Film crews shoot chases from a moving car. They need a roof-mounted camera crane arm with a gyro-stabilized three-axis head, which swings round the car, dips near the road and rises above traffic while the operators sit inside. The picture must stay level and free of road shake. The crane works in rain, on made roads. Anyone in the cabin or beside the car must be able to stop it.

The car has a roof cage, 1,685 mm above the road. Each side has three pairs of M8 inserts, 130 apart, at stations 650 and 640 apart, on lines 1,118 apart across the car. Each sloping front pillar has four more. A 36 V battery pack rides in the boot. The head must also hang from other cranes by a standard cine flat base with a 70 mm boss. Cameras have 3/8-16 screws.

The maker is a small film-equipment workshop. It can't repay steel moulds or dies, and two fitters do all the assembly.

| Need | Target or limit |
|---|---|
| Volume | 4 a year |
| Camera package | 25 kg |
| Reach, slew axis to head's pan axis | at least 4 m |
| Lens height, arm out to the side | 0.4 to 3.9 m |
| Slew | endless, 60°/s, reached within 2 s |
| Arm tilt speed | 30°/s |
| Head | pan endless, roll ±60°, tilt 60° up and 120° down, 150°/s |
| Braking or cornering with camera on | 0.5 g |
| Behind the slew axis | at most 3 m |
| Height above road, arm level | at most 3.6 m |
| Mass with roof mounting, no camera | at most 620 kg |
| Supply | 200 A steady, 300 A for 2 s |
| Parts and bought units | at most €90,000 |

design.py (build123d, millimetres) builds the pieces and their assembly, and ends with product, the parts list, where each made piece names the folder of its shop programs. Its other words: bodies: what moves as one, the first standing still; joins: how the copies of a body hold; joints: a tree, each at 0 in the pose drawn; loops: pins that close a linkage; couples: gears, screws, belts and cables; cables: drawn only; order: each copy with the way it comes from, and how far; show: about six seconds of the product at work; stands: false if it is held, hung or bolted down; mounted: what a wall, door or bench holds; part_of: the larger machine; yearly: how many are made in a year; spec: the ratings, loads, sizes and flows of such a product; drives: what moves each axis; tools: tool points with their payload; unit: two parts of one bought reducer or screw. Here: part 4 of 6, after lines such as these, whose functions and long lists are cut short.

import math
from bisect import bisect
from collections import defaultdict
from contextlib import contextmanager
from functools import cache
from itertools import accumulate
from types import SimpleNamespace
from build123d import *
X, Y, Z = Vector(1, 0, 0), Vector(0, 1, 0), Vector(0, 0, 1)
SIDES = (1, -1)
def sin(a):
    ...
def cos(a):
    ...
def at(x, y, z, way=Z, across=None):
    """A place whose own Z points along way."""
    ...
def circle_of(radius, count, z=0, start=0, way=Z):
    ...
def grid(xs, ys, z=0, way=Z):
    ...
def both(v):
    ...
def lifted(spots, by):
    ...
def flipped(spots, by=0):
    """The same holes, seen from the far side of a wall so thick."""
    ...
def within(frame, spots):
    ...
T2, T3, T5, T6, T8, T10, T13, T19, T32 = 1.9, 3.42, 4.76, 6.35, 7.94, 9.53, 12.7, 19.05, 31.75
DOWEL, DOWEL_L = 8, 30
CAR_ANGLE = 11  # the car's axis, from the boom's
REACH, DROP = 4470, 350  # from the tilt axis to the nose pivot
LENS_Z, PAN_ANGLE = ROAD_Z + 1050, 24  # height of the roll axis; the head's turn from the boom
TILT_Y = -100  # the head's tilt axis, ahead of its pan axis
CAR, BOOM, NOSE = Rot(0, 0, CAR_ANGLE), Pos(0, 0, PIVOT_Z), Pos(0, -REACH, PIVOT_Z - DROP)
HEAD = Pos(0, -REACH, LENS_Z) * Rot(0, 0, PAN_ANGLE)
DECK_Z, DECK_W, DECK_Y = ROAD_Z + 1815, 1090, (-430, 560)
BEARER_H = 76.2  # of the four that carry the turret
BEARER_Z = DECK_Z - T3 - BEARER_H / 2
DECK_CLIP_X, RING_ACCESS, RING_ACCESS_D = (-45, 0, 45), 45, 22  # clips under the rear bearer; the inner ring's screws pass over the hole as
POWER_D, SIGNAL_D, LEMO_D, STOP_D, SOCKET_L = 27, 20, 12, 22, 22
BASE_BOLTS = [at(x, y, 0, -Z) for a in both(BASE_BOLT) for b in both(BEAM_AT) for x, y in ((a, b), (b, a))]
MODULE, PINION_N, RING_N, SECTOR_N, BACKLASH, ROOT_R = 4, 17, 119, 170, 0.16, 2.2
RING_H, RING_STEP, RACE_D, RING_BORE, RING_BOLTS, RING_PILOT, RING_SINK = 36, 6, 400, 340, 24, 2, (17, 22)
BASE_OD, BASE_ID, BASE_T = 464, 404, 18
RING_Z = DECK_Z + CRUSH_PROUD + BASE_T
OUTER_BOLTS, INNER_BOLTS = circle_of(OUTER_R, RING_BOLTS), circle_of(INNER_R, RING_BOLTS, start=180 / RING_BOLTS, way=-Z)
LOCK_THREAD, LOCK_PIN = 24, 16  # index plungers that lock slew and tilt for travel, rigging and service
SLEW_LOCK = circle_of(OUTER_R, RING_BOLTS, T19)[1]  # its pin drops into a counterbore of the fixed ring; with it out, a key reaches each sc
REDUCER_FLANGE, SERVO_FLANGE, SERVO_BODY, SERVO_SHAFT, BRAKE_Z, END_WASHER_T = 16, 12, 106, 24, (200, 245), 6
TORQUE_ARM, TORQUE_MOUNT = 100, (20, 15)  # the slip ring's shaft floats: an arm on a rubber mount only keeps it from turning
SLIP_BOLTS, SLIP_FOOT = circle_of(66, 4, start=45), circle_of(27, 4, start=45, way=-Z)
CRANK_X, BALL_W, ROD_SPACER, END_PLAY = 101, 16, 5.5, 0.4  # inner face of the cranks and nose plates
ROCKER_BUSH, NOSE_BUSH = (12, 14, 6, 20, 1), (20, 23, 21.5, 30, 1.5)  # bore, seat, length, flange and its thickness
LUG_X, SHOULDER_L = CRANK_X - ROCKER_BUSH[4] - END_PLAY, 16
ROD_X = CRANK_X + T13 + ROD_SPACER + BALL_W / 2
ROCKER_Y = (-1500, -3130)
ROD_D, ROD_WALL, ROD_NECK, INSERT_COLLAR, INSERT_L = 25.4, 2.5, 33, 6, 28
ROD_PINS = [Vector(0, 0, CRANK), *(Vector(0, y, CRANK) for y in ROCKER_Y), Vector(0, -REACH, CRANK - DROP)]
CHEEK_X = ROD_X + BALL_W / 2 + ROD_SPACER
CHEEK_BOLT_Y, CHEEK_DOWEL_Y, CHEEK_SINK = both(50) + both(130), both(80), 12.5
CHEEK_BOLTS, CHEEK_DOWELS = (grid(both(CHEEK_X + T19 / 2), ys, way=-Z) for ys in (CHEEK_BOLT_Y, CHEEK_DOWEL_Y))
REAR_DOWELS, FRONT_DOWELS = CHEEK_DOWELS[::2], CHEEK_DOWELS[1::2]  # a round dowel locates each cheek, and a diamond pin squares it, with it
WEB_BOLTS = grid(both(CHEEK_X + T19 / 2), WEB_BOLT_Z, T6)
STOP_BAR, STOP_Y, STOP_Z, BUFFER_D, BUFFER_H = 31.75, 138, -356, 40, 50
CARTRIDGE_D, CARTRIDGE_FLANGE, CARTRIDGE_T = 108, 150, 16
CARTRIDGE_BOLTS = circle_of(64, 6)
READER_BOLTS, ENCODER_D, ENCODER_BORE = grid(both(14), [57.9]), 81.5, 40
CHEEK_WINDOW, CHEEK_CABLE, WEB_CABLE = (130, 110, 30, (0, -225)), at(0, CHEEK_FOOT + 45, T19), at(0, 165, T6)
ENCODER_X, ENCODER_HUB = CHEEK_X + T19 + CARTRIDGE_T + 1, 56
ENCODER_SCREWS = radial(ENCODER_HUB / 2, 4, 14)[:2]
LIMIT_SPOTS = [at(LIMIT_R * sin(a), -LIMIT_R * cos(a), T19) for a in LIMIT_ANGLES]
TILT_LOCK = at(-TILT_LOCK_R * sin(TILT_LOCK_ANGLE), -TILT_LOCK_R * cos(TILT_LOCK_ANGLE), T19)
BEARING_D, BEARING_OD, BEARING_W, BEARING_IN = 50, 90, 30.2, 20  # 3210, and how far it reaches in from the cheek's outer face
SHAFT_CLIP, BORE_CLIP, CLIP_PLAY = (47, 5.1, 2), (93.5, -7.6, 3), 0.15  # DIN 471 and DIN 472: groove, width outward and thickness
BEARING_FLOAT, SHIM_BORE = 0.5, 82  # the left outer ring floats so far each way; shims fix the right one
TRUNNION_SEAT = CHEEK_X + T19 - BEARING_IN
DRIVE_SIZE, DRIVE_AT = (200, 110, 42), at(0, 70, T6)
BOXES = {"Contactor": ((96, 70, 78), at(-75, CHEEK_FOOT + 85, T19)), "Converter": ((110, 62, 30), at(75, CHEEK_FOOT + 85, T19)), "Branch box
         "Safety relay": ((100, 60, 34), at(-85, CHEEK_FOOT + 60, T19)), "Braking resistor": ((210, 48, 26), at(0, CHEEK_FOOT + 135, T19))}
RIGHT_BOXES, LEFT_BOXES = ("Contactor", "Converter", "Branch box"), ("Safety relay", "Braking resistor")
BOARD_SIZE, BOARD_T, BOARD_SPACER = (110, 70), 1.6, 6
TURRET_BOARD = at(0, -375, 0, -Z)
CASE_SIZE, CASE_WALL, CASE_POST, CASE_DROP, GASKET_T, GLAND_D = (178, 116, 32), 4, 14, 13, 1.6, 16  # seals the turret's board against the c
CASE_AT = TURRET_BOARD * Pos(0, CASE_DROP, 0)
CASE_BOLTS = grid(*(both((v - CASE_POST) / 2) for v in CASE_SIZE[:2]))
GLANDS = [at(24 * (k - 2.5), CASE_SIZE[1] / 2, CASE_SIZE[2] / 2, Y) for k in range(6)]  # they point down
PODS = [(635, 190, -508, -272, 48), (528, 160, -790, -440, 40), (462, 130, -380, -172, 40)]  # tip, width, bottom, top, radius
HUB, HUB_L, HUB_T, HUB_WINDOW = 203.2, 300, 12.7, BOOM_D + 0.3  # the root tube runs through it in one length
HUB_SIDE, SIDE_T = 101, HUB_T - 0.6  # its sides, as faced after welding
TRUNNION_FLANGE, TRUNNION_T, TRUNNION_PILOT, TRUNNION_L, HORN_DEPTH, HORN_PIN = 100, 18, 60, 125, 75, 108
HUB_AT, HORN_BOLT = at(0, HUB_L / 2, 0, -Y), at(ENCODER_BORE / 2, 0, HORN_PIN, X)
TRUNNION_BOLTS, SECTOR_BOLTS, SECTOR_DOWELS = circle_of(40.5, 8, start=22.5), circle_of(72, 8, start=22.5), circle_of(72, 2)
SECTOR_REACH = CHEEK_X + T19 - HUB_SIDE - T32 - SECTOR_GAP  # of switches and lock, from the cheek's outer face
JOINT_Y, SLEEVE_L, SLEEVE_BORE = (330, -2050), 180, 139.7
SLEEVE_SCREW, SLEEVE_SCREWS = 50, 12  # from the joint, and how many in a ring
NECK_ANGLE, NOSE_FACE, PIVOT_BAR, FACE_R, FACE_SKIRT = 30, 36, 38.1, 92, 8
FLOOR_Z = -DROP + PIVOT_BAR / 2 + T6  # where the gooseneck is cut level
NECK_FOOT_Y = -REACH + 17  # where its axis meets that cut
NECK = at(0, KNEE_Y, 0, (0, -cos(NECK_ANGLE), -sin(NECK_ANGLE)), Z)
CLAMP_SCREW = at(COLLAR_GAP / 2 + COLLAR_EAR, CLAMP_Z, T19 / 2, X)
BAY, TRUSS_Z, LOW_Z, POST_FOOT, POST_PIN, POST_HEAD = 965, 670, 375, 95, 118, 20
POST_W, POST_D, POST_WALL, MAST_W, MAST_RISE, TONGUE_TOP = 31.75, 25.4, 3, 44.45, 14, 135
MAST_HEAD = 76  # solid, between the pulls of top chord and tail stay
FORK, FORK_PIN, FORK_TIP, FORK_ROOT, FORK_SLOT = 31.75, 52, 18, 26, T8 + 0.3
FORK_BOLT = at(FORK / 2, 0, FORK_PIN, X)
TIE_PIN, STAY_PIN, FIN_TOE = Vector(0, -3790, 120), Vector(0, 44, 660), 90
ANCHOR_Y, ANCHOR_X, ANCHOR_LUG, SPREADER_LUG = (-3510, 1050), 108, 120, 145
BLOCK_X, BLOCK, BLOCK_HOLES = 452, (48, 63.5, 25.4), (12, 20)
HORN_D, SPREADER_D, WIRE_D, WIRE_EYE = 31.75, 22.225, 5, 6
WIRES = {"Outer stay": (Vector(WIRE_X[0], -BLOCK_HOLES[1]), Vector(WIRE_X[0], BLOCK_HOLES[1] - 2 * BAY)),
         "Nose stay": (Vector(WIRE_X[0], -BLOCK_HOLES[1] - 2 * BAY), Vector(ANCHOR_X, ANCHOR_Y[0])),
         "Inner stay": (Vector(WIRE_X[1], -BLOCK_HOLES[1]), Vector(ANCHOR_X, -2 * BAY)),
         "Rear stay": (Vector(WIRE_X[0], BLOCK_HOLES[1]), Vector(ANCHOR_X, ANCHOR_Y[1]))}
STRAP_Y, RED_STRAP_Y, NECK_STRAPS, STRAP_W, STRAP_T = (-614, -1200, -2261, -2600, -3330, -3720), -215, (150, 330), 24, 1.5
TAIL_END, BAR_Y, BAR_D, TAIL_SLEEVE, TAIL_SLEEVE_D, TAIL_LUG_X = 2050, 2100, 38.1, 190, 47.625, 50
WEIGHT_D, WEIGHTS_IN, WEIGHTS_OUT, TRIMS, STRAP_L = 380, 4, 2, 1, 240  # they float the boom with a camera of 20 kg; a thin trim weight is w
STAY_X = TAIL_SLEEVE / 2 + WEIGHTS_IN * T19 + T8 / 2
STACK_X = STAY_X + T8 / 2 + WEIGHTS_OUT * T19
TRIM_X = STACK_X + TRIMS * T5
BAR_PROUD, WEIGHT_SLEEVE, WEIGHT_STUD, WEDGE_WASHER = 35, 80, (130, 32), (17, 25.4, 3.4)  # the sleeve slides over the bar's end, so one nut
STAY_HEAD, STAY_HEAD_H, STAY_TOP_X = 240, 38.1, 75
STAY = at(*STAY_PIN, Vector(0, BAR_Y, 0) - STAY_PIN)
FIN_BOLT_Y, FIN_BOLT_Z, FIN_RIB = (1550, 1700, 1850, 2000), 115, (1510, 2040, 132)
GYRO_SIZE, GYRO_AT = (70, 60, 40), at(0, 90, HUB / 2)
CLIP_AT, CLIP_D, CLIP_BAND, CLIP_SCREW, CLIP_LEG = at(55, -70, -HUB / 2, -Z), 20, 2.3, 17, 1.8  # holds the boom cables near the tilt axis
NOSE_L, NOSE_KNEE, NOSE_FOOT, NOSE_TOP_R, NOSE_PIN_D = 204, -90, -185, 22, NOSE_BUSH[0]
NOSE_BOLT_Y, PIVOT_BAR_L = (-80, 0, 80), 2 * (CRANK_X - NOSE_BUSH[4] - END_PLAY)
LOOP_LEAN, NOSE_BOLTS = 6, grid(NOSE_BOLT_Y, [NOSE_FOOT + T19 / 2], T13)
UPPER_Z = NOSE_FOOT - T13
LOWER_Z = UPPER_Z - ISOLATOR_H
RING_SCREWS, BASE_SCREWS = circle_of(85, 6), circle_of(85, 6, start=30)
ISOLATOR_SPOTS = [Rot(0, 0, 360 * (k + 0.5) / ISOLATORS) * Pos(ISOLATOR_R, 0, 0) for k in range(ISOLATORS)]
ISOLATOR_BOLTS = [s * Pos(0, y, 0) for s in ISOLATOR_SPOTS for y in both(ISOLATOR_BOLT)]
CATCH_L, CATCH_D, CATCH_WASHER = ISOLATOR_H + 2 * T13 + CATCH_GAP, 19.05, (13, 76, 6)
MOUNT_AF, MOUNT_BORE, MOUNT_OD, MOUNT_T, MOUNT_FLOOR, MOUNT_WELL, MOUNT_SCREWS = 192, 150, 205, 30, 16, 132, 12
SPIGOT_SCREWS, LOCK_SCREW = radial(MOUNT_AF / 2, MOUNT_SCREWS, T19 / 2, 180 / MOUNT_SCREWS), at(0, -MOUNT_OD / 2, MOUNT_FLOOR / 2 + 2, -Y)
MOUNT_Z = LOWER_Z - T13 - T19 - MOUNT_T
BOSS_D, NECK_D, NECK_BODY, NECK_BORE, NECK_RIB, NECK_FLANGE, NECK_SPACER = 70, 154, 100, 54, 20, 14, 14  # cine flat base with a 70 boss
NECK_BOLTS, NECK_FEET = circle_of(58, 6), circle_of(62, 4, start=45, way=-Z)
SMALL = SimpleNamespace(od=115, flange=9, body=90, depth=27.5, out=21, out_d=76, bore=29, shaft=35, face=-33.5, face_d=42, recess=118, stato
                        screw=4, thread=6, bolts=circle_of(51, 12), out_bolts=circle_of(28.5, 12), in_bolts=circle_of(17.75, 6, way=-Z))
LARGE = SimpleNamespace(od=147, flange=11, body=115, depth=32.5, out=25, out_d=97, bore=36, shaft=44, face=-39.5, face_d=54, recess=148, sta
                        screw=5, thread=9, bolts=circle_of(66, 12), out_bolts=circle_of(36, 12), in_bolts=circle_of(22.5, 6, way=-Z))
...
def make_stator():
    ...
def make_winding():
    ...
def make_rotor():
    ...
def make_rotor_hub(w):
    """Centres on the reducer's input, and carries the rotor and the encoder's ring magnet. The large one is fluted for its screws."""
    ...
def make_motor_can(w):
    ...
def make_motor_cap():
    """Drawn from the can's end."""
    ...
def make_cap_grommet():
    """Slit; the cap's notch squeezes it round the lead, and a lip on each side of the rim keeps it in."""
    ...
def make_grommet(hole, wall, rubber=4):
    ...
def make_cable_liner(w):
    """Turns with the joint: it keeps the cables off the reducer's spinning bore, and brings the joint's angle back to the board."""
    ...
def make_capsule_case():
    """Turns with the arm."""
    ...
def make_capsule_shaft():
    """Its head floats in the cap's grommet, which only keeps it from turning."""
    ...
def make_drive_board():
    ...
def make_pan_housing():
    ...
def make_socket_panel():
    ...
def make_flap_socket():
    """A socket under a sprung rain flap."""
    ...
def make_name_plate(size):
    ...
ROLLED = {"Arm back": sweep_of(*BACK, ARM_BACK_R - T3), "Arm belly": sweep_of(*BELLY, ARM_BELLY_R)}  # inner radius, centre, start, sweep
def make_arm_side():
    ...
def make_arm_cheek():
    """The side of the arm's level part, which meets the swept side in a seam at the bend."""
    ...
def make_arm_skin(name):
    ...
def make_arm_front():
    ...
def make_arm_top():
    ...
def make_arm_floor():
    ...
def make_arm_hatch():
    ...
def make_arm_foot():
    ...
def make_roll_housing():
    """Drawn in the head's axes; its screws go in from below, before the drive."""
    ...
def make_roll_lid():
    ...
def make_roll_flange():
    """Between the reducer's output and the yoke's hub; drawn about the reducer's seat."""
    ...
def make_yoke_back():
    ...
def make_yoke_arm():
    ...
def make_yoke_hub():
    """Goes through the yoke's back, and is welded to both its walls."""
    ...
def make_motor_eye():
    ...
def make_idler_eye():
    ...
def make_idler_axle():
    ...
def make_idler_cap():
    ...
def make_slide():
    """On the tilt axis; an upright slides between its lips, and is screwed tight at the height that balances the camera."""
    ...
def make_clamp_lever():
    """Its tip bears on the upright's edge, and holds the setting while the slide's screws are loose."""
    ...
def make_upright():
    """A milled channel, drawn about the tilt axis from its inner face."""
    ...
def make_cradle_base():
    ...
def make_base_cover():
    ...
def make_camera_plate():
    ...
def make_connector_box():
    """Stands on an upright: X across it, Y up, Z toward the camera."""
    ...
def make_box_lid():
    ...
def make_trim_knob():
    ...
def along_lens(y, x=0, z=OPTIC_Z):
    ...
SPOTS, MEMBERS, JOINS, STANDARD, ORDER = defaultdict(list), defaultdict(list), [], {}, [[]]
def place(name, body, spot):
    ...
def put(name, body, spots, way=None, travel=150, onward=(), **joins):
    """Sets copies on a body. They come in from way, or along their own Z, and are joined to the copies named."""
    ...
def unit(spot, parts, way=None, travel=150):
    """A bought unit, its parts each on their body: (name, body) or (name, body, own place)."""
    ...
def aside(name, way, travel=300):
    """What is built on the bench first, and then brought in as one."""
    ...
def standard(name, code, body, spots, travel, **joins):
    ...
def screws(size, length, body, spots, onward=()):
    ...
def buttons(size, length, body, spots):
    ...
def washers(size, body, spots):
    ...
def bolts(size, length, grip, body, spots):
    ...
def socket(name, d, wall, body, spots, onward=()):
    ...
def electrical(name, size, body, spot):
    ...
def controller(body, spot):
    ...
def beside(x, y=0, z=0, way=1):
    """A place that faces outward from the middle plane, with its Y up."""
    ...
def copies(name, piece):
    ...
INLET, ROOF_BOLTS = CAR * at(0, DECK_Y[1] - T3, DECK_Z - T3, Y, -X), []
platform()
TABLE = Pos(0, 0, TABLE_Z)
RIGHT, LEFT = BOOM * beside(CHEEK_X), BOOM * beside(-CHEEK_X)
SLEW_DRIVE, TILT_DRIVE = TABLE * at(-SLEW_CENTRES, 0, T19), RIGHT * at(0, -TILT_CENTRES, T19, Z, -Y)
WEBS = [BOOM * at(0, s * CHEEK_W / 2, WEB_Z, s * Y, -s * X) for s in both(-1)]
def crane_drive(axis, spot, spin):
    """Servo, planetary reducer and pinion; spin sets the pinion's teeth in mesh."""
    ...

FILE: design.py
with aside("turret", Z):
    turntable = put("Turntable", "turret", TABLE)
    standard("Dowel", f"ISO2338 {DOWEL}x{DOWEL_L}", "turret", within(TABLE * Pos(0, 0, T19 - DOWEL_L / 2), flipped(REAR_DOWELS)), 20, press=turntable)
    put("Diamond pin", "turret", within(TABLE, flipped(FRONT_DOWELS, T19)), travel=20, press=turntable)
    with aside("left cheek", Z, 40):
        put("Cheek grommet", "turret", LEFT * CHEEK_CABLE, travel=25, snap=put("Left cheek", "turret", LEFT))
        controller("turret", LEFT * TURRET_BOARD)
        case = [LEFT * CASE_AT * Pos(0, 0, z) for z in accumulate((0, GASKET_T, CASE_SIZE[2], GASKET_T, T3))]
        put("Case gasket", "turret", case[0], travel=40)
        with aside("controller case", up(case[0]), 40):
            put("Controller case", "turret", case[1])
            socket("Cable gland", GLAND_D, CASE_WALL, "turret", within(case[1], GLANDS), [40 * up(case[0])])
        put("Case gasket", "turret", case[2], travel=10)
        put("Case lid", "turret", case[3], travel=10)
        screws(4, 45, "turret", within(case[4], CASE_BOLTS))
        for box in LEFT_BOXES:
            electrical(box, BOXES[box][0], "turret", LEFT * BOXES[box][1])
    with aside("right cheek", Z, 40):
        put("Cheek grommet", "turret", RIGHT * CHEEK_CABLE, travel=25, snap=put("Right cheek", "turret", RIGHT))
        crane_drive("tilt", TILT_DRIVE, 0)
        for box in RIGHT_BOXES:
            electrical(box, BOXES[box][0], "turret", RIGHT * BOXES[box][1])
        put("Limit switch", "turret", within(RIGHT, LIMIT_SPOTS), travel=45)
        put("Switch nut", "turret", within(RIGHT, LIMIT_SPOTS + flipped(LIMIT_SPOTS, T19)), travel=25)
        put("Tilt lock", "turret", RIGHT * TILT_LOCK, travel=30)
    screws(10, 30, "turret", within(TABLE, lifted(CHEEK_BOLTS, -CHEEK_SINK)))
    with aside("slewing ring", -Z, 50):
        put("Base ring", "frame", CAR * Pos(0, 0, RING_Z - BASE_T))
        unit(Pos(0, 0, RING_Z), [("Slewing ring outer", "frame", CAR), ("Slewing ring inner", "turret")], Z, 50)
        screws(10, 30, "frame", within(CAR * Pos(0, 0, RING_Z + RING_H - RING_SINK[1]), OUTER_BOLTS))
    screws(10, 40, "turret", within(Pos(0, 0, RING_Z + RING_STEP), lifted(INNER_BOLTS, -10.5)))
    put("Slew lock", "turret", TABLE * SLEW_LOCK, travel=30)
    crane_drive("slew", SLEW_DRIVE, -CAR_ANGLE * RING_N / PINION_N)
    unit(TABLE * Pos(0, 0, T19), [("Slip ring housing", "turret"), ("Slip ring shaft", "frame", CAR)], travel=90)
    screws(6, 20, "turret", within(TABLE, lifted(SLIP_BOLTS, T19 + 8)))
    TORQUE = CAR * Pos(0, 0, DECK_Z + TORQUE_MOUNT[1])
    with aside("torque arm", -Z, 30):
        put("Torque arm", "frame", TORQUE)
        put("Torque mount", "frame", TORQUE * Pos(TORQUE_ARM, 0, -TORQUE_MOUNT[1]), -Z, 10)
        buttons(6, 10, "frame", TORQUE * Pos(TORQUE_ARM, 0, T3))
    screws(6, 16, "frame", within(TORQUE, SLIP_FOOT))
    for s in SIDES:
        stop = BOOM * at(-CHEEK_X, s * STOP_Y, STOP_Z, X, (0, s, 1))
        put("Stop bar", "turret", stop, s * Y, 60)
        screws(10, 40, "turret", [BOOM * beside(x, s * STOP_Y, STOP_Z) for x in both(CHEEK_X + T19)])
        put("Buffer", "turret", stop * at(STOP_BAR / 2, 0, CHEEK_X, X), travel=30)
    for web in WEBS:
        put("Web grommet", "turret", web * WEB_CABLE, travel=15, snap=put("Web", "turret", web, travel=40))
        screws(8, 20, "turret", within(web, WEB_BOLTS))
        electrical("Servo drive", DRIVE_SIZE, "turret", web * DRIVE_AT)
    put("Rubber mount", "turret", within(BOOM, MOUNTS), travel=28)
screws(10, 100, "frame", washers(10, "frame", within(CAR * Pos(0, 0, BEARER_Z - BEARER_H / 2), BASE_BOLTS)))
standard("Lock nut M6", "ISO10511 M6", "frame", CAR * at(TORQUE_ARM, 0, DECK_Z - T3, -Z), 15)
put("Roof screw", "frame", ROOF_BOLTS, travel=22)  # the platform comes off its trestles and onto the car


# ---- boom
def across_boom(y, thickness=T19):
    """A plate square to the boom, with its Y up."""
    return BOOM * at(0, y + thickness / 2, 0, -Y)


def collar(name, y, boom_tube, way):
    put(name, "boom", across_boom(y), way, 2000, clamp=boom_tube)
    screws(8, 40, "boom", across_boom(y) * CLAMP_SCREW)


def along_boom(y, way):
    return BOOM * at(0, y, 0, way, Z)


with aside("boom root", Z, 700):
    hub = put("Hub", "boom", BOOM * HUB_AT)
    put("Mast foot", "boom", across_boom(0), Z, weld=hub)
    hub_ends = put("Hub end", "boom", [along_boom(way.Y * HUB_L / 2, way) for way in both(Y)], weld=hub)
    root_tube = put("Root tube", "boom", along_boom(JOINT_Y[0], -Y), travel=550, weld=hub_ends)  # a TIG fillet all round at each end of the hub
    SECTOR = BOOM * at(HUB_SIDE, 0, 0, X, -Z)
    put("Sector", "boom", SECTOR)
    put("Dowel", "boom", within(SECTOR, lifted(SECTOR_DOWELS, -SIDE_T)), travel=50, press=hub)
    buttons(10, 45, "boom", within(SECTOR, lifted(SECTOR_BOLTS, T32)))
    put("Cable clip", "boom", BOOM * CLIP_AT, travel=20)
    screws(5, 12, "boom", BOOM * CLIP_AT * Pos(CLIP_SCREW, 0, CLIP_LEG))
    electrical("Boom gyro", GYRO_SIZE, "boom", BOOM * GYRO_AT)
for s in SIDES:
    trunnion, cartridge = BOOM * beside(s * HUB_SIDE), BOOM * beside(s * (CHEEK_X + T19))
    journal = put("Trunnion", "boom", trunnion, travel=100)
    screws(8, 30, "boom", within(trunnion, lifted(TRUNNION_BOLTS, TRUNNION_T)))
    bearing = BOOM * beside(s * TRUNNION_SEAT)
    with aside("right cartridge" if s > 0 else "left cartridge", s * X, 100):
        housing = put("Cartridge", "turret", cartridge)
        if s > 0:
            put("Bearing shim", "turret", bearing * Pos(0, 0, BEARING_W), -X, 45)
        _, inner = unit(bearing, [("Tilt bearing outer", "turret"), ("Tilt bearing inner", "boom")], -s * X, 45)
        if s > 0:
            put("Bearing shim", "turret", bearing * Pos(0, 0, -BEARING_FLOAT), -X, 12)
        put("Bore circlip", "turret", bearing * at(0, 0, -BEARING_FLOAT, -Z), travel=12, snap=housing)
    screws(8, 30, "turret", within(cartridge, lifted(CARTRIDGE_BOLTS, CARTRIDGE_T)))
    put("Shaft circlip", "boom", bearing * Pos(0, 0, BEARING_W), travel=65, snap=journal)
    JOINS.append([inner, *journal, "press"])
ENCODER, READER = BOOM * beside(ENCODER_X), BOOM * beside(CHEEK_X + T19 + CARTRIDGE_T)
put("Encoder ring", "boom", ENCODER, travel=60)
standard("Set screw", "ISO4026 M4x8", "boom", within(ENCODER, ENCODER_SCREWS), 10)
put("Encoder reader", "turret", READER, travel=20)
screws(3, 16, "turret", within(READER, lifted(READER_BOLTS, 10)))
for name, y in (("Post collar", POST_Y[1]), ("Rocker collar", ROCKER_Y[0]), ("Spreader collar", POST_Y[2])):
    collar(name, y, root_tube, -Y)
for y, way in zip(JOINT_Y, (Y, -Y)):
    put("Joint sleeve", "boom", along_boom(y, way))
    buttons(8, 12, "boom", within(along_boom(y, way), sleeve_screws(-SLEEVE_SCREW)))
with aside("boom front", -Y, 150):
    front_tube = put("Front tube", "boom", along_boom(JOINT_Y[1], -Y))
    gooseneck = put("Gooseneck", "boom", BOOM * NECK, weld=front_tube)
    put("Knee fin", "boom", BOOM * at(-T8 / 2, 0, 0, X), Z, weld=front_tube + gooseneck)
    neck_floor = put("Neck floor", "boom", BOOM * Pos(0, NECK_FOOT_Y, FLOOR_Z - T6), -Z, weld=gooseneck)
    put("Neck face", "boom", NOSE * at(0, -NOSE_FACE, 0, -Y), weld=gooseneck + neck_floor)
    pivot_bar = put("Pivot bar", "boom", NOSE * at(-PIVOT_BAR_L / 2, 0, 0, X), -Z, weld=neck_floor)
    put("Nose bush", "boom", [NOSE * beside(x) for x in both(PIVOT_BAR_L / 2)], travel=30, press=pivot_bar)
    for name, y in (("Anchor collar", ANCHOR_Y[0]), ("Rocker collar", ROCKER_Y[1]), ("Post collar", POST_Y[3])):
        collar(name, y, front_tube, Y)
with aside("tail", Y, 150):
    tail_tube = put("Tail tube", "boom", along_boom(JOINT_Y[0], Y))
    tail_end = put("Tail end", "boom", along_boom(TAIL_END, Y), weld=tail_tube)
    tail_lugs = put("Tail lug", "boom", [BOOM * at(x - T10 / 2, BAR_Y, 0, X) for x in both(TAIL_LUG_X)], Y, weld=tail_end)
    put("Tail sleeve", "boom", BOOM * at(-TAIL_SLEEVE / 2, BAR_Y, 0, X), travel=250, weld=tail_lugs)
    put("Fin rib", "boom", BOOM * at(-T8 / 2, 0, 0, X), Z, weld=tail_tube)
    collar("Anchor collar", ANCHOR_Y[1], tail_tube, -Y)
    put("Fin", "boom", BOOM * at(T8 / 2, 0, 0, X), Z, 500)
    bolts(8, 30, T6 + T8, "boom", [BOOM * at(T8 / 2 + T6, y, FIN_BOLT_Z, X) for y in FIN_BOLT_Y])
for y, way in zip(JOINT_Y, (Y, -Y)):
    buttons(8, 12, "boom", within(along_boom(y, way), sleeve_screws(SLEEVE_SCREW)))

# ---- levelling linkage
ROD_PLANES = (-ROD_X, -ROD_X - BALL_W, -ROD_X)
CRANKS = ("turret", "rear rocker", "front rocker", "nose")
RODS = ("rear rod", "middle rod", "front rod")
for rocker, y in zip(CRANKS[1:], ROCKER_Y):
    with aside(rocker, Z):
        hoop = put("Rocker hoop", rocker, BOOM * Pos(0, y, 0))
        for name, x in (("Rocker crank", -CRANK_X), ("Rocker eye", CRANK_X)):
            plate = BOOM * beside(x, y)
            eye = put(name, rocker, plate, weld=hoop)
            put("Rocker bush", rocker, [plate * at(0, 0, T13), plate * at(0, 0, 0, -Z)], travel=10, press=eye)
    put("Shoulder screw", "boom", [BOOM * beside(x, y) for x in both(LUG_X)], travel=40)


def level_rod(k):
    ends = [BOOM.position + pin + ROD_PLANES[k] * X for pin in ROD_PINS[k:k + 2]]
    way = (ends[1] - ends[0]).normalized()
    with aside(RODS[k], Z, 60):
        rod = put(("Rear level rod", "Middle level rod", "Front level rod")[k], RODS[k], at(*ends[0] + way * (ROD_NECK + INSERT_COLLAR), way, Z))
        for end, outward, crank in zip(ends, (-way, way), CRANKS[k:]):
            eye = at(*end, outward, Z)
            put("Rod insert", RODS[k], eye * Pos(0, 0, -ROD_NECK), travel=40, weld=rod)
            with aside(f"{RODS[k]} end at {crank}", outward, 40):
                unit(eye, [("Rod end", RODS[k]), ("Rod end ball", crank)])
                standard("Jam nut", "ISO4035 M12", RODS[k], eye * Pos(0, 0, -ROD_NECK), 30, way=-outward)


def crank_pin(k, length):
    """A bolt through a crank clamps a spacer and the balls of the rods that meet there."""
    way, stack = X if k == 0 else -X, ROD_SPACER + BALL_W * (1 if k in (0, 3) else 2)
    face = BOOM * at(-CHEEK_X if k == 0 else -CRANK_X - T13, ROD_PINS[k].Y, ROD_PINS[k].Z, way)
    put("Rod spacer", CRANKS[k], face, Z, 40)
    bolts(12, length, stack + (T13 if k else T19), CRANKS[k], [face * Pos(0, 0, stack)])


level_rod(0)
level_rod(1)
crank_pin(0, 60)
crank_pin(1, 70)

# ---- truss, spreaders and stay wires
with aside("truss", Z, 100):
    post = put("Mast", "boom", BOOM * Pos(0, 0, POST_FOOT + MAST_RISE))
    head = put("Mast head", "boom", BOOM * Pos(0, 0, TRUSS_Z + POST_HEAD - MAST_HEAD), weld=post)
    put("Mast lug", "boom", BOOM * at(-T8 / 2, STAY_PIN.Y, STAY_PIN.Z, X), Y, weld=head)
    for k, names in enumerate([("Top chord", "Long diagonal", "Tall post")] * 2 + [("Sloping chord", "Short diagonal", "Short post")]):
        members = put(names[0], "boom", BOOM * CHORDS[k][0], -Y, weld=post if k else head) + put(names[1], "boom", BOOM * BRACES[k][0], X, weld=post)
        post = put(names[2], "boom", BOOM * Pos(0, POST_Y[k + 1], POST_FOOT), -Y, weld=members)
    front_tie = put("Front tie", "boom", BOOM * TIE[0], -Y, weld=post)
    TIE_FORK = BOOM * TIE[0] * at(0, 0, TIE[1] - FORK_PIN, Z, Y)
    put("Fork", "boom", TIE_FORK, weld=front_tie)
bolts(8, 40, POST_D, "boom", [BOOM * at(0, y - POST_D / 2, POST_PIN + MAST_RISE * (y == 0), -Y) for y in POST_Y])
bolts(10, 45, FORK, "boom", [TIE_FORK * FORK_BOLT])
for s in SIDES:
    put("Horn", "boom", BOOM * beside(s * HORN_X), travel=90)
    bolts(8, 55, ENCODER_BORE, "boom", [BOOM * beside(s * HUB_SIDE) * HORN_BOLT])
    standard("Spreader stud", "ROD M10x40", "boom", BOOM * beside(s * (SPREADER_LUG + 22), POST_Y[2]), 25)
    put("Spreader", "boom", BOOM * beside(s * SPREADER_LUG, POST_Y[2]), travel=30)
    put("Wire block", "boom", [BOOM * beside(s * BLOCK_IN, y) for y in (0, POST_Y[2])], travel=20)
    screws(10, 70, "boom", [BOOM * beside(s * (BLOCK_IN + BLOCK[0]), y) for y in (0, POST_Y[2])])
    for name, wire in WIRES.items():
        first, second = (Vector(s * p.X, p.Y, BLOCK[2] / 2) for p in wire)
        put(name, "boom", BOOM * at(*first, Z, second - first), travel=15)
        buttons(8, 20, "boom", [BOOM * at(*p + WIRE_EYE * Z) for p in (first, second)])


# ---- head
PAN = Pos(0, -REACH, LENS_Z + PAN_BOTTOM)
PAN_DRIVE = PAN * at(0, 0, PAN_RECESS, -Z, (cos(120), sin(120), 0))
HEAD_TILT_DRIVE = HEAD * at(OUTPUT_X + SMALL.out, TILT_Y, 0, -X, -Z)
CRADLE = HEAD * Pos(0, TILT_Y, 0)
BASE = CRADLE * Pos(0, 0, UPRIGHT_Z[0])
CONNECTOR_BOX = CRADLE * at(-UPRIGHT_X - UPRIGHT_T, 0, UPRIGHT_Z[1], X)
LID, REDUCERS = PAN * Pos(0, 0, PAN_H - LID_SPIGOT), {}


def head_drive(axis, w, spot, fixed, moving, output=Location()):
    """Strain wave reducer, frameless motor and drive board, on either side of a housing's seat."""
    rotor, motor, end = f"{axis} rotor", spot * Pos(0, 0, w.stator), spot * Pos(0, 0, w.end)
    sized = lambda name: name if w is SMALL else f"Large {name.lower()}"
    with aside(f"{axis} reducer", up(spot), 130):
        reducer = unit(spot, [(sized("Wave reducer housing"), fixed), (sized("Wave reducer output"), moving, output), (sized("Wave reducer input"), rotor)])
        REDUCERS[axis] = [reducer[2], reducer[1]]
        rotor_hub = put(sized("Rotor hub"), rotor, spot, -up(spot), 10)
        screws(w.screw - 1, 8, rotor, within(spot, lifted(w.in_bolts, HUB_WEB - w.face)))
        put("Motor rotor", rotor, motor, -up(spot), 30, glue=rotor_hub)
        put("Ring magnet", rotor, end * Pos(0, 0, MAGNET_GAP), -up(spot), 10, glue=rotor_hub)
    with aside(f"{axis} motor", -up(spot), 120):
        can = put(sized("Motor can"), fixed, spot)
        stator = unit(motor, [("Motor stator", fixed), ("Motor winding", fixed), ("Motor winding", fixed, Pos(0, 0, -STACK - WINDING))], -up(spot), 40)
        JOINS.append([stator[0], *can, "glue"])
    screws(w.screw, 30 if w is SMALL else 35, fixed, within(spot, lifted(w.bolts, w.flange)), [40 * up(spot), -300 * Z] * (w is SMALL))
    put("Drive board", fixed, end * at(0, 0, 0, -Z), travel=50)
    screws(3, 8, fixed, within(end, lifted(DRIVE_BOARD_BOLTS, BOARD_T)))
    with aside(f"{axis} cap", -up(spot), 50):
        cap = put("Motor cap", fixed, end)
        put("Cap grommet", fixed, end * CAP_CABLE, up(spot), 15)
        grommet = put("Capsule grommet" if axis == "pan" else "Liner grommet", fixed, end * at(0, 0, -CAP_H, -Z), travel=10, snap=cap)
    screws(3, 20, fixed, within(end, lifted(CAP_BOLTS, CAP_H)))
    return grommet


def angle_magnet(w, spot, body, on):
    put("Angle magnet", body, spot * at(0, 0, w.end + ANGLE_MAGNET_Z, -Z), travel=30, glue=on)


def swept_arm(grommet):
    with aside("swept arm", -Z, 130):
        flank, far_flank = (HEAD * at(x, 0, 0, X) for x in (-ARM_W / 2, ARM_W / 2 - T3))
        inward = up(flank)
        side = put("Arm side", "arm", flank)
        cheeks = put("Arm cheek", "arm", flank, weld=side)
        walls = put("Arm top", "arm", HEAD * Pos(0, 0, ARM_TOP - T10), inward, weld=cheeks) + put("Arm floor", "arm", HEAD * Pos(0, 0, ARM_UNDER), inward, weld=cheeks)
        skins = [put(name, "arm", flank * Location((centre.X, centre.Y, T3), (0, 0, start)), weld=side + [wall])[0] for wall, (name, (_, centre, start, _)) in zip(walls, ROLLED.items())]
        side += put("Arm side", "arm", far_flank, weld=skins)
        cheeks += put("Arm cheek", "arm", far_flank, weld=walls + side[1:])
        put("Arm front", "arm", HEAD * Pos(0, 0, ARM_UNDER), up(HEAD * at(0, 0, 0, -Y)), weld=cheeks + walls)
        put("Arm foot", "arm", HEAD * Pos(0, 0, ARM_FOOT_Z - T10), -Z, weld=side + skins)  # TIG seams close the box all round
        case, shaft = unit(PAN_DRIVE, [("Capsule slip ring case", "arm"), ("Capsule slip ring shaft", "nose")], Z, 30)
        put("Capsule nut", "arm", HEAD * at(0, 0, ARM_TOP - T10, -Z), travel=20)
        angle_magnet(LARGE, PAN_DRIVE, "arm", [case])
    JOINS.append([shaft, *grommet, "press"])
    screws(5, 14, "arm", within(HEAD * at(0, 0, ARM_TOP - T10, -Z), LARGE.out_bolts))
    put("Pan lock", "arm", HEAD * at(*PAN_LOCK, ARM_UNDER, -Z), travel=PAN_LOCK_REACH + 5)
    hatch = put("Arm hatch", "arm", HEAD * Pos(0, 0, ARM_UNDER - T2), -Z, 20)
    put("Hatch grommet", "arm", HEAD * at(HATCH_CABLE_X, 0, ARM_UNDER - T2, -Z), travel=10, snap=hatch)
    buttons(3, 6, "arm", within(HEAD * Pos(0, 0, ARM_UNDER - T2), HATCH_BOLTS))
    put("Roll housing", "arm", HEAD, -Z, 40)
    screws(8, 65, "arm", within(HEAD, flipped(ROLL_BOLTS, -ROLL_CEILING)))
    drive = HEAD * ROLL_DRIVE
    head_drive("roll", LARGE, drive, "arm", "yoke")
    with aside("roll flange", up(drive), 130):
        flange = put("Roll flange", "yoke", drive)
        angle_magnet(LARGE, drive, "yoke", put("Long cable liner", "yoke", drive, -up(drive), 15, press=flange))
    screws(5, 16, "yoke", within(drive, lifted(LARGE.out_bolts, LARGE.out + ROLL_FLANGE_T - 5.5)))
    screws(8, 20, "arm", drive * ROLL_STOP)
    put("Roll lock", "arm", drive * ROLL_LOCK, travel=15)
    put("Roll lid", "arm", HEAD * ROLL_LID, travel=20)
    buttons(4, 12, "arm", within(HEAD * ROLL_LID, lifted(ROLL_LID_BOLTS, T3)))

def yoke():
    ahead, hub_at = up(HEAD * at(0, 0, 0, -Y)), HEAD * at(0, YOKE_HUB_Y, 0, -Y)
    eyes = [CRADLE * at(s * YOKE_IN, 0, 0, s * X, Y) for s in SIDES]
    with aside("yoke", ahead, 60):
        back = put("Yoke back", "yoke", HEAD * at(-YOKE_X, YOKE_Y, 0, X))
        yoke_hub = put("Yoke hub", "yoke", hub_at, -ahead, weld=back)
        for side, name, eye_at in zip(SIDES, ("Motor eye", "Idler eye"), eyes):
            arm = put("Yoke arm", "yoke", HEAD * at(side * YOKE_X, YOKE_Y, 0, -Y, side * X), weld=back)
            put(name, "yoke", eye_at, ahead, weld=arm)
            if side > 0:
                put("Yoke grommet", "yoke", HEAD * beside(YOKE_IN + YOKE_T, YOKE_CABLE_Y), travel=10, snap=arm)
            else:
                put("Yoke plug", "yoke", HEAD * beside(-YOKE_IN - YOKE_T, YOKE_CABLE_Y), travel=20, press=arm)
        put("Yoke plate", "yoke", HEAD * beside(-YOKE_IN - YOKE_T, YOKE_PLATE_Y), travel=10, glue=arm)
    screws(8, 25, "yoke", within(hub_at, lifted(YOKE_BOLTS, T13)))
    put("Hub grommet", "yoke", HEAD * at(YOKE_HUB / 2 - T6, YOKE_Y, 0, -X), travel=12, snap=yoke_hub)
    put("Hub plug", "yoke", hub_at * Pos(0, 0, YOKE_HUB_L), travel=20, press=yoke_hub)
    head_drive("head tilt", SMALL, HEAD_TILT_DRIVE, "yoke", "cradle")
    with aside("idler axle", -up(eyes[1]), 60):
        axle = put("Idler axle", "cradle", CRADLE * beside(-OUTPUT_X))
        put("Stop dowel", "cradle", within(CRADLE * beside(-OUTPUT_X), circle_of(TILT_STOP_R, 1, 0.5, -TILT_STOP_AT)), travel=25, press=axle)
    put("Head tilt lock", "yoke", eyes[1] * at(TILT_LOCK_AT[0], -TILT_LOCK_AT[1], YOKE_T), travel=YOKE_T + 5)
    for k in range(2):
        _, inner = unit(CRADLE * beside(-IDLER_X - k * IDLER_W), [("Idler bearing outer", "yoke"), ("Idler bearing inner", "cradle")], travel=30)
        JOINS.append([inner, *axle, "press"])
    end, cap = CRADLE * beside(-IDLER_X - 2 * IDLER_W), eyes[1] * Pos(0, 0, YOKE_T)
    put("Axle washer", "cradle", end, travel=20)
    screws(8, 20, "cradle", end * Pos(0, 0, END_WASHER_T))
    put("Idler cap", "yoke", cap, travel=30)
    screws(4, 25, "yoke", within(cap, lifted(IDLER_BOLTS, 16)))


def cradle():
    clamps = []
    for side in SIDES:
        slide = CRADLE * beside(side * (OUTPUT_X + OUT_PILOT), way=-1) * Rot(0, 0, 180 * (side > 0))
        clamps += within(slide, SLIDE_CLAMPS)
        if side > 0:
            with aside("driven slide", up(slide), 115):
                driven = put("Slide", "cradle", slide)
                angle_magnet(SMALL, HEAD_TILT_DRIVE, "cradle", put("Cable liner", "cradle", HEAD_TILT_DRIVE, -up(slide), 15, press=driven))
        else:
            put("Slide", "cradle", slide, travel=30)
        screws(4, 10, "cradle", within(slide, lifted(SMALL.out_bolts, SLIDE_T - 4.5)), [30 * up(slide), -300 * Z])
    with aside("cradle", -Z, 280):
        base = put("Cradle base", "cradle", BASE)
        put("Base grommet", "cradle", within(BASE, grid(both(BASE_CABLE_X), [0], BASE_H)), travel=15, snap=base)
        put("Camera plate", "cradle", BASE * Pos(0, 0, BASE_H), travel=20)
        screws(6, 20, "cradle", within(BASE, flipped(CAMERA_PLATE_BOLTS, BASE_WALL - BASE_H)))
        controller("cradle", BASE * CRADLE_BOARD)
        for side in SIDES:
            put("Upright", "cradle", CRADLE * beside(side * UPRIGHT_X), travel=20)
            screws(6, 30, "cradle", within(BASE * beside(side * (UPRIGHT_X + UPRIGHT_T - 6.5)), BASE_BOLT_AT))
        put("Base cover", "cradle", BASE * Pos(0, 0, -T3), -Z, 20)
        buttons(4, 12, "cradle", within(BASE, lifted(BASE_COVER_BOLTS, T3)))
    screws(8, 20, "cradle", washers(8, "cradle", [CRADLE * beside(x, 0, z, -1) for x in both(UPRIGHT_X + UPRIGHT_T - UPRIGHT_WALL) for z in both(SLIDE_BOLT)]))
    put("Clamp lever", "cradle", clamps, travel=20)
    put("Stop screw", "cradle", [CRADLE * beside(x) * stop for x in both(UPRIGHT_X) for stop in SLIDE_STOPS], travel=8)
    reach = [80 * up(CONNECTOR_BOX), 400 * up(HEAD * at(0, 0, 0, -Y))]
    put("Connector box", "cradle", CONNECTOR_BOX, Z, 20)
    screws(5, 16, "cradle", within(CONNECTOR_BOX, BOX_FEET))
    socket("Camera plug", LEMO_D, BOX_WALL, "cradle", within(CONNECTOR_BOX, BOX_PLUGS), reach)
    socket("Trim knob", LEMO_D, BOX_WALL, "cradle", [CONNECTOR_BOX * KNOB_AT], reach)
    put("Box lid", "cradle", CONNECTOR_BOX * Pos(0, 0, BOX_SIZE[2]), travel=20)
    buttons(3, 6, "cradle", within(CONNECTOR_BOX, lifted(BOX_LID_BOLTS, T2)))


with aside("head", -Z, 120):
    put("Pan housing", "nose", PAN)
    socket("Head plug", SIGNAL_D, PAN_SIDE, "nose", [PAN * PLUG_AT], [60 * Z])
    pan_grommet = head_drive("pan", LARGE, PAN_DRIVE, "nose", "arm", Rot(0, 0, -PAN_ANGLE))
    electrical("Head converter", PAN_CONVERTER[0], "nose", PAN * PAN_CONVERTER[1])
    with aside("socket panel", -Y, 30):
        PANEL_FACE = PAN * PANEL_AT * Pos(0, 0, PANEL_SIZE[2])
        socket_panel = put("Socket panel", "nose", PAN * PANEL_AT)
        socket("Flap socket", LEMO_D, 3, "nose", within(PANEL_FACE, grid(SOCKET_X, [SOCKET_Z])))
        put("Panel plate", "nose", PANEL_FACE * Pos(0, PANEL_PLATE_Z, 0), travel=10, glue=socket_panel)
    screws(4, 25, "nose", within(PANEL_FACE, lifted(PANEL_BOLTS, -4.5)))
    put("Saddle screw", "nose", within(PAN, SADDLE_SCREWS), travel=10)
    swept_arm(pan_grommet)
    yoke()
    cradle()
    with aside("pan lid", Z, 40):
        put("Pan lid", "nose", LID)
        put("Neck", "nose", LID * Pos(0, 0, T13), travel=20)
        screws(8, 25, "nose", within(LID, lifted(NECK_FEET, -4)))
        socket("Camera plug", LEMO_D, T13, "nose", [LID * at(*VIDEO_AT, T13)])
    buttons(6, 25, "nose", within(LID, lifted(LID_BOLTS, T13)))
    MOUNT, RING, LOWER, UPPER = (NOSE * Pos(0, 0, z) for z in (MOUNT_Z, MOUNT_Z + MOUNT_T, LOWER_Z, UPPER_Z))
    put("Neck spacer", "nose", within(MOUNT, lifted(NECK_BOLTS, -NECK_SPACER)), travel=40)
    put("Mount plate", "nose", MOUNT, travel=40)
    screws(8, 40, "nose", within(MOUNT, lifted(NECK_BOLTS, MOUNT_FLOOR)))
    put("Lock screw", "nose", MOUNT * LOCK_SCREW, travel=75)
    with aside("isolator", Z, 40):
        put("Isolator plate", "nose", LOWER * Rot(0, 180, 0))
        put("Mount ring", "nose", RING, -Z, 20)
        screws(8, 30, "nose", within(LOWER, RING_SCREWS))
        put("Rope isolator", "nose", within(LOWER, ISOLATOR_SPOTS), travel=20)
        screws(6, 25, "nose", within(LOWER, flipped(ISOLATOR_BOLTS, T13)))
        put("Isolator plate", "nose", UPPER, travel=20)
        screws(6, 25, "nose", within(UPPER, lifted(ISOLATOR_BOLTS, T13)))
        put("Nose base", "nose", NOSE * Pos(0, 0, NOSE_FOOT), travel=20)
        screws(8, 30, "nose", within(NOSE * Pos(0, 0, NOSE_FOOT + T19), BASE_SCREWS))
        catch = NOSE * at(0, 0, NOSE_FOOT, -Z)
        put("Catch sleeve", "nose", catch, travel=CATCH_L + 5)
        put("Catch washer", "nose", catch * Pos(0, 0, CATCH_L), travel=20)
        bolts(12, 150, CATCH_WASHER[2] + CATCH_L + T19, "nose", [catch * Pos(0, 0, CATCH_L + CATCH_WASHER[2])])
        for name, x in (("Tall nose plate", -CRANK_X), ("Short nose plate", CRANK_X)):
            put(name, "nose", NOSE * beside(x), Z, 30)
            screws(8, 30, "nose", within(NOSE * beside(x), NOSE_BOLTS))
    put("Spigot screw", "nose", within(RING, SPIGOT_SCREWS), travel=35)
put("Nose pin", "nose", NOSE * at(0, 0, 0, X), travel=250)
put("End washer", "nose", [NOSE * beside(x) for x in both(CRANK_X + T13)], travel=10)
screws(10, 25, "nose", [NOSE * beside(x) for x in both(CRANK_X + T13 + END_WASHER_T)])
level_rod(2)
crank_pin(2, 70)
crank_pin(3, 50)

# ---- counterweights and tail stay
put("Weight bar", "boom", BOOM * at(-STACK_X, BAR_Y, 0, X), travel=400)
for s in SIDES:
    for k in range(WEIGHTS_IN + WEIGHTS_OUT):
        if k == WEIGHTS_IN:
            put("Stay strap", "boom", BOOM * at(s * (STAY_X - T8 / 2), BAR_Y, 0, s * X, -up(STAY)), travel=60)
        put("Weight", "boom", BOOM * beside(s * (TAIL_SLEEVE / 2 + k * T19 + T8 * (k >= WEIGHTS_IN)), BAR_Y), travel=200)
put("Weight washer", "boom", BOOM * beside(-STACK_X, BAR_Y), travel=10)
put("Wedge washer", "boom", BOOM * beside(-STACK_X - END_WASHER_T, BAR_Y), travel=10)
screws(16, 45, "boom", BOOM * beside(-STACK_X - END_WASHER_T - WEDGE_WASHER[2], BAR_Y))
for k in range(TRIMS):
    put("Trim weight", "boom", BOOM * beside(STACK_X + k * T5, BAR_Y), travel=60)
standard("Weight stud", f"ROD M16x{WEIGHT_STUD[0]}", "boom", BOOM * beside(TRIM_X + BAR_PROUD + WEIGHT_STUD[0] - WEIGHT_STUD[1], BAR_Y), 40)
put("Weight sleeve", "boom", BOOM * beside(TRIM_X, BAR_Y), travel=140)
put("Weight washer", "boom", BOOM * beside(TRIM_X + WEIGHT_SLEEVE, BAR_Y), travel=60)
standard("Lock nut M16", "ISO10511 M16", "boom", BOOM * beside(TRIM_X + WEIGHT_SLEEVE + END_WASHER_T, BAR_Y), 55)
STAY_FORKS = [BOOM * STAY * at(0, 0, FORK_PIN, -Z)] + [BOOM * STAY * Pos(x, 0, LEG_TO.Z) for x in both(STAY_X)]
with aside("tail stay", up(STAY * at(0, 0, 0, -Y)), 80):
    stay_head = put("Stay head", "boom", BOOM * STAY * at(-STOCK["Stay head"][1] / 2, 0, STAY_HEAD, X))
    stay_tubes = put("Stay link", "boom", BOOM * STAY * Pos(0, 0, FORK_PIN), -up(STAY), weld=stay_head)
    stay_tubes += put("Stay leg", "boom", [BOOM * STAY * Rot(0, 0, a) * at(*LEG_FROM, LEG_TO - LEG_FROM) for a in (0, 180)], up(STAY), weld=stay_head)
    for spot, stay_tube in zip(STAY_FORKS, stay_tubes):
        put("Fork", "boom", spot, weld=[stay_tube])
bolts(10, 45, FORK, "boom", [STAY_FORKS[0] * FORK_BOLT, STAY_FORKS[1] * FORK_BOLT, STAY_FORKS[2] * Rot(0, 0, 180) * FORK_BOLT])

# ---- straps, covers and camera
for name, spot, under in ([("Red strap", along_boom(RED_STRAP_Y, -Y), root_tube)] + [("Cable strap", along_boom(y, -Y), root_tube if y > JOINT_Y[1] else front_tube) for y in STRAP_Y]
                          + [("Cable strap", BOOM * NECK * Pos(0, 0, z), gooseneck) for z in NECK_STRAPS]):
    ORDER[-1].append({"put": [strap := place(name, "boom", spot)], "in_place": "tied"})
    JOINS.append([strap, *under, "tie"])
for name, turn, way in (("Right shell", 0, X), ("Left shell", 180, -X)):
    half = BOOM * Rot(0, 0, turn)
    put(name, "turret", half, way, 650)
    put("Shell screw", "turret", within(half, MOUNT_SEATS), travel=15)
    put("Hood", "turret", half, Z, 250)
LATCHES = {f"latch {k}": spot for k, spot in enumerate(within(BOOM, SEAM_LATCHES + HOOD_LATCHES + within(Rot(0, 0, 180), HOOD_LATCHES)), 1)}
for latch, spot in LATCHES.items():
    unit(spot, [("Latch body", "turret"), ("Latch lever", latch), ("Latch keeper", "turret")], travel=20)
    ORDER[-1].append({"put": [place("Blind rivet", "turret", spot * rivet) for rivet in RIVETS], "from": list(up(spot)), "travel": 20})
unit(CRADLE, [(name, "cradle") for name in ("Camera body", "Camera magazine", "Camera lens", "Camera glass", "Matte box", "Rod bracket")]
     + [("Lens rod", "cradle", along_lens(BRIDGE_Y, x, LENS_ROD_Z)) for x in LENS_ROD_X] + [("Side rod", "cradle", along_lens(SIDE_ROD_Y, SIDE_ROD_X, z)) for z in SIDE_ROD_Z], up(HEAD * at(0, 0, 0, -Y)), 750)
put("Camera screw", "cradle", [BASE * at(0, y, BASE_H, -Z) for y in CAMERA_SCREW_Y], travel=30)

if __name__ == "__main__":
    assembly = Compound(children=[
        *copies("Right shell", make_shell(PODS)),  # Right shell
        *copies("Side rail", make_member("Side rail")),  # Side rail
        *copies("Cross rail", make_member("Cross rail")),  # Cross rail
        *copies("Right front foot", make_right_front_foot()),  # Right front foot
        *copies("Rear foot", make_rear_foot()),  # Rear foot
        *copies("Left front foot", make_left_front_foot()),  # Left front foot
        *copies("Front rail", make_member("Front rail")),  # Front rail
        *copies("Deck side", make_member("Deck side")),  # Deck side
        *copies("Long beam", make_beam("Long beam", DECK_CLIP_X)),  # Long beam
        *copies("Front beam", make_member("Front beam")),  # Front beam
        *copies("Short beam", make_beam("Short beam")),  # Short beam
        *copies("Crush sleeve", make_member("Crush sleeve")),  # Crush sleeve
        *copies("Deck", make_deck()),  # Deck
        *copies("Inlet panel", make_inlet_panel()),  # Inlet panel
        *copies("Front rail plug", make_tube_plug(STOCK["Front rail"][0])),  # Front rail plug
        *copies("Rail plug", make_tube_plug(RAIL_TUBE)),  # Rail plug
        *copies("Power socket", make_socket(POWER_D)),  # Power socket
        *copies("Panel nut M27", make_panel_nut(27)),  # Panel nut M27
        *copies("Signal socket", make_socket(SIGNAL_D)),  # Signal socket
        *copies("Panel nut M20", make_panel_nut(20)),  # Panel nut M20
        *copies("Video socket", make_socket(LEMO_D)),  # Video socket
        *copies("Panel nut M12", make_panel_nut(12)),  # Panel nut M12
        *copies("Stop button", make_stop_button()),  # Stop button
        *copies("Panel nut M22", make_panel_nut(22)),  # Panel nut M22
        *copies("Stop contacts", make_stop_contacts()),  # Stop contacts
        *copies("Stop socket", make_socket(LEMO_D)),  # Stop socket
        *copies("Deck grommet", make_grommet(*GROMMETS["Deck grommet"])),  # Deck grommet
        *copies("Fuse grommet", make_grommet(*GROMMETS["Fuse grommet"])),  # Fuse grommet
        *copies("Turntable", make_turntable()),  # Turntable
        *copies("Left cheek", make_left_cheek()),  # Left cheek
        *copies("Cheek grommet", make_grommet(*GROMMETS["Cheek grommet"])),  # Cheek grommet
        *copies("Board spacer", make_ring(3.2, 6, BOARD_SPACER)),  # Board spacer
        *copies("Controller board", make_controller_board()),  # Controller board
        *copies("Controller case", make_controller_case()),  # Controller case
        *copies("Case gasket", make_case_gasket()),  # Case gasket
        *copies("Case lid", make_case_lid()),  # Case lid
        *copies("Cable gland", make_gland()),  # Cable gland
        *copies("Panel nut M16", make_panel_nut(16)),  # Panel nut M16
        *copies("Safety relay", make_unit(BOXES["Safety relay"][0])),  # Safety relay
        *copies("Fuse", make_fuse()),  # Fuse
        *copies("Braking resistor", make_unit(BOXES["Braking resistor"][0])),  # Braking resistor
        *copies("Right cheek", make_right_cheek()),  # Right cheek
        *copies("Reducer housing", make_reducer_housing()),  # Reducer housing
        *copies("Reducer output", make_reducer_output()),  # Reducer output
        *copies("Reducer input", make_reducer_input()),  # Reducer input
        *copies("Pinion", make_pinion()),  # Pinion
        *copies("End washer", make_end_washer(44, 10)),  # End washer
        *copies("Servo case", make_servo_case()),  # Servo case
        *copies("Servo brake", make_servo_brake()),  # Servo brake
        *copies("Servo encoder", make_servo_encoder()),  # Servo encoder
        *copies("Servo rotor", make_servo_rotor()),  # Servo rotor
        *copies("Contactor", make_unit(BOXES["Contactor"][0])),  # Contactor
        *copies("Converter", make_unit(BOXES["Converter"][0])),  # Converter
        *copies("Branch box", make_unit(BOXES["Branch box"][0])),  # Branch box
        *copies("Limit switch", make_limit_switch()),  # Limit switch
        *copies("Switch nut", make_panel_nut(8)),  # Switch nut
        *copies("Tilt lock", make_plunger(LOCK_THREAD, SECTOR_REACH, SECTOR_REACH)),  # Tilt lock
        *copies("Slew lock", make_plunger(LOCK_THREAD, T19 + 3, T19 + 3)),  # Slew lock
        *copies("Slewing ring outer", make_slewing_ring_outer()),  # Slewing ring outer
        *copies("Slewing ring inner", make_slewing_ring_inner()),  # Slewing ring inner
        *copies("Base ring", make_base_ring()),  # Base ring
        *copies("Slip ring housing", make_slip_ring_housing()),  # Slip ring housing
        *copies("Slip ring shaft", make_slip_ring_shaft()),  # Slip ring shaft
        *copies("Torque arm", make_torque_arm()),  # Torque arm
        *copies("Torque mount", make_rubber_mount(*TORQUE_MOUNT, 6, 14)),  # Torque mount
        *copies("Stop bar", make_stop_bar()),  # Stop bar
        *copies("Buffer", make_buffer()),  # Buffer
        *copies("Web", make_web()),  # Web
        *copies("Web grommet", make_grommet(*GROMMETS["Web grommet"])),  # Web grommet
        *copies("Servo drive", make_unit(DRIVE_SIZE, 9)),  # Servo drive
        *copies("Rubber mount", make_rubber_mount()),  # Rubber mount
        *copies("Roof screw", make_button_screw(8, 20)),  # Roof screw
        *copies("Hub", make_hub()),  # Hub
        *copies("Mast foot", make_mast_foot()),  # Mast foot
        *copies("Hub end", make_hub_end()),  # Hub end
        *copies("Root tube", make_boom_tube("Root tube", both_ends=True)),  # Root tube
        *copies("Sector", make_sector()),  # Sector
        *copies("Cable clip", make_cable_clip()),  # Cable clip
        *copies("Boom gyro", make_unit(GYRO_SIZE)),  # Boom gyro
        *copies("Trunnion", make_trunnion()),  # Trunnion
        *copies("Cartridge", make_cartridge()),  # Cartridge
        *copies("Tilt bearing outer", make_tilt_bearing_outer()),  # Tilt bearing outer
        *copies("Tilt bearing inner", make_tilt_bearing_inner()),  # Tilt bearing inner
        *copies("Bore circlip", make_circlip(*BORE_CLIP)),  # Bore circlip
        *copies("Bearing shim", make_ring(SHIM_BORE, BEARING_OD - 0.1, BEARING_FLOAT)),  # Bearing shim
        *copies("Shaft circlip", make_circlip(*SHAFT_CLIP)),  # Shaft circlip
        *copies("Encoder ring", make_encoder_ring()),  # Encoder ring
        *copies("Encoder reader", make_encoder_reader()),  # Encoder reader
        *copies("Post collar", make_collar(post=True)),  # Post collar
        *copies("Rocker collar", make_collar(lugs=LUG_X, pivot=True)),  # Rocker collar
        *copies("Spreader collar", make_collar(post=True, lugs=SPREADER_LUG, spreader=True)),  # Spreader collar
        *copies("Joint sleeve", make_joint_sleeve()),  # Joint sleeve
        *copies("Front tube", make_boom_tube("Front tube")),  # Front tube
        *copies("Gooseneck", make_gooseneck()),  # Gooseneck
        *copies("Knee fin", make_knee_fin()),  # Knee fin
        *copies("Neck floor", make_neck_floor()),  # Neck floor
        *copies("Neck face", make_neck_face()),  # Neck face
        *copies("Pivot bar", make_pivot_bar()),  # Pivot bar
        *copies("Nose bush", make_bush(*NOSE_BUSH)),  # Nose bush
        *copies("Anchor collar", make_collar(lugs=ANCHOR_LUG)),  # Anchor collar
        *copies("Tail tube", make_boom_tube("Tail tube")),  # Tail tube
        *copies("Tail end", make_tail_end()),  # Tail end
        *copies("Tail lug", make_tail_lug()),  # Tail lug
        *copies("Tail sleeve", make_member("Tail sleeve")),  # Tail sleeve
        *copies("Fin rib", make_fin_rib()),  # Fin rib
        *copies("Fin", make_fin()),  # Fin
        *copies("Rocker hoop", make_rocker_hoop()),  # Rocker hoop
        *copies("Rocker crank", make_rocker_crank()),  # Rocker crank
        *copies("Rocker bush", make_bush(*ROCKER_BUSH)),  # Rocker bush
        *copies("Rocker eye", make_rocker_eye()),  # Rocker eye
        *copies("Shoulder screw", make_shoulder_screw()),  # Shoulder screw
        *copies("Rear level rod", make_member("Rear level rod")),  # Rear level rod
        *copies("Rod insert", make_rod_insert()),  # Rod insert
        *copies("Rod end", make_rod_end()),  # Rod end
        *copies("Rod end ball", make_rod_end_ball()),  # Rod end ball
        *copies("Middle level rod", make_member("Middle level rod")),  # Middle level rod
        *copies("Rod spacer", make_rod_spacer()),  # Rod spacer
        *copies("Mast", make_post("Mast")),  # Mast
        *copies("Mast head", make_member("Mast head")),  # Mast head
        *copies("Mast lug", make_mast_lug()),  # Mast lug
        *copies("Top chord", make_member("Top chord")),  # Top chord
        *copies("Long diagonal", make_member("Long diagonal")),  # Long diagonal
        *copies("Tall post", make_post("Tall post")),  # Tall post
        *copies("Sloping chord", make_member("Sloping chord")),  # Sloping chord
        *copies("Short diagonal", make_member("Short diagonal")),  # Short diagonal
        *copies("Short post", make_post("Short post")),  # Short post
        *copies("Front tie", make_member("Front tie")),  # Front tie
        *copies("Fork", make_fork()),  # Fork
        *copies("Horn", make_horn()),  # Horn
        *copies("Spreader", make_tapped_bar("Spreader", 10, 25)),  # Spreader
        *copies("Wire block", make_wire_block()),  # Wire block
        *copies("Outer stay", make_stay_wire("Outer stay")),  # Outer stay
        *copies("Nose stay", make_stay_wire("Nose stay")),  # Nose stay
        *copies("Inner stay", make_stay_wire("Inner stay")),  # Inner stay
        *copies("Rear stay", make_stay_wire("Rear stay")),  # Rear stay
        *copies("Pan housing", make_pan_housing()),  # Pan housing
        *copies("Head plug", make_socket(SIGNAL_D, 42)),  # Head plug
        *copies("Wave reducer housing", make_wave_housing(SMALL)),  # Wave reducer housing
        *copies("Large wave reducer housing", make_wave_housing(LARGE)),  # Large wave reducer housing
        *copies("Wave reducer output", make_wave_output(SMALL)),  # Wave reducer output
        *copies("Large wave reducer output", make_wave_output(LARGE)),  # Large wave reducer output
        *copies("Wave reducer input", make_wave_input(SMALL)),  # Wave reducer input
        *copies("Large wave reducer input", make_wave_input(LARGE)),  # Large wave reducer input
        *copies("Rotor hub", make_rotor_hub(SMALL)),  # Rotor hub
        *copies("Large rotor hub", make_rotor_hub(LARGE)),  # Large rotor hub
        *copies("Motor rotor", make_rotor()),  # Motor rotor

        *copies("Ring magnet", make_ring(*MAGNET)),  # Ring magnet
        *copies("Motor can", make_motor_can(SMALL)),  # Motor can
        *copies("Large motor can", make_motor_can(LARGE)),  # Large motor can
        *copies("Motor stator", make_stator()),  # Motor stator
        *copies("Motor winding", make_winding()),  # Motor winding
        *copies("Drive board", make_drive_board()),  # Drive board
        *copies("Motor cap", make_motor_cap()),  # Motor cap
        *copies("Cap grommet", make_cap_grommet()),  # Cap grommet
        *copies("Liner grommet", make_grommet(*GROMMETS["Liner grommet"])),  # Liner grommet
        *copies("Capsule grommet", make_grommet(LINER_GROMMET, CAP_T, 6)),  # Capsule grommet
        *copies("Angle magnet", make_ring(*ANGLE_MAGNET)),  # Angle magnet
        *copies("Capsule slip ring case", make_capsule_case()),  # Capsule slip ring case
        *copies("Capsule slip ring shaft", make_capsule_shaft()),  # Capsule slip ring shaft
        *copies("Head converter", make_unit(PAN_CONVERTER[0], 5)),  # Head converter
        *copies("Socket panel", make_socket_panel()),  # Socket panel
        *copies("Flap socket", make_flap_socket()),  # Flap socket
        *copies("Saddle screw", make_button_screw(3, 6)),  # Saddle screw
        *copies("Panel plate", make_name_plate(PANEL_PLATE)),  # Panel plate
        *copies("Arm side", make_arm_side()),  # Arm side
        *copies("Arm cheek", make_arm_cheek()),  # Arm cheek
        *copies("Arm top", make_arm_top()),  # Arm top
        *copies("Arm floor", make_arm_floor()),  # Arm floor
        *copies("Arm back", make_arm_skin("Arm back")),  # Arm back
        *copies("Arm belly", make_arm_skin("Arm belly")),  # Arm belly
        *copies("Arm front", make_arm_front()),  # Arm front
        *copies("Arm foot", make_arm_foot()),  # Arm foot
        *copies("Capsule nut", make_panel_nut(CAPSULE_SHAFT)),  # Capsule nut
        *copies("Arm hatch", make_arm_hatch()),  # Arm hatch
        *copies("Hatch grommet", make_grommet(HATCH_GROMMET, T2)),  # Hatch grommet
        *copies("Roll housing", make_roll_housing()),  # Roll housing
        *copies("Cable liner", make_cable_liner(SMALL)),  # Cable liner
        *copies("Long cable liner", make_cable_liner(LARGE)),  # Long cable liner
        *copies("Roll flange", make_roll_flange()),  # Roll flange
        *copies("Pan lock", make_plunger(8, 10, PAN_LOCK_REACH, 6.4)),  # Pan lock
        *copies("Roll lock", make_plunger(8, 9, 9)),  # Roll lock
        *copies("Head tilt lock", make_plunger(8, 12, YOKE_T, 6.4)),  # Head tilt lock
        *copies("Stop dowel", make_pin(TILT_STOP_D + TILT_STOP_FIT, 20)),  # Stop dowel
        *copies("Roll lid", make_roll_lid()),  # Roll lid
        *copies("Yoke back", make_yoke_back()),  # Yoke back
        *copies("Yoke hub", make_yoke_hub()),  # Yoke hub
        *copies("Yoke arm", make_yoke_arm()),  # Yoke arm
        *copies("Motor eye", make_motor_eye()),  # Motor eye
        *copies("Yoke grommet", make_grommet(*GROMMETS["Yoke grommet"])),  # Yoke grommet
        *copies("Yoke plug", make_tube_plug(tube(YOKE_GROMMET + 4, 2))),  # Yoke plug
        *copies("Idler eye", make_idler_eye()),  # Idler eye
        *copies("Yoke plate", make_name_plate(YOKE_PLATE)),  # Yoke plate
        *copies("Hub grommet", make_grommet(*GROMMETS["Hub grommet"])),  # Hub grommet
        *copies("Hub plug", make_tube_plug(tube(YOKE_HUB, (YOKE_HUB - YOKE_HUB_BORE) / 2))),  # Hub plug
        *copies("Idler axle", make_idler_axle()),  # Idler axle
        *copies("Idler bearing outer", make_ring(28.9, IDLER_OD, IDLER_W)),  # Idler bearing outer
        *copies("Idler bearing inner", make_ring(IDLER_D, 28.8, IDLER_W)),  # Idler bearing inner
        *copies("Axle washer", make_end_washer(28, 8)),  # Axle washer
        *copies("Idler cap", make_idler_cap()),  # Idler cap
        *copies("Slide", make_slide()),  # Slide
        *copies("Clamp lever", make_clamp_lever()),  # Clamp lever
        *copies("Stop screw", make_button_screw(4, 6)),  # Stop screw
        *copies("Cradle base", make_cradle_base()),  # Cradle base
        *copies("Base grommet", make_grommet(*GROMMETS["Base grommet"])),  # Base grommet
        *copies("Camera plate", make_camera_plate()),  # Camera plate
        *copies("Upright", make_upright()),  # Upright
        *copies("Base cover", make_base_cover()),  # Base cover
        *copies("Connector box", make_connector_box()),  # Connector box
        *copies("Camera plug", make_socket(LEMO_D, 40)),  # Camera plug
        *copies("Trim knob", make_trim_knob()),  # Trim knob
        *copies("Box lid", make_box_lid()),  # Box lid
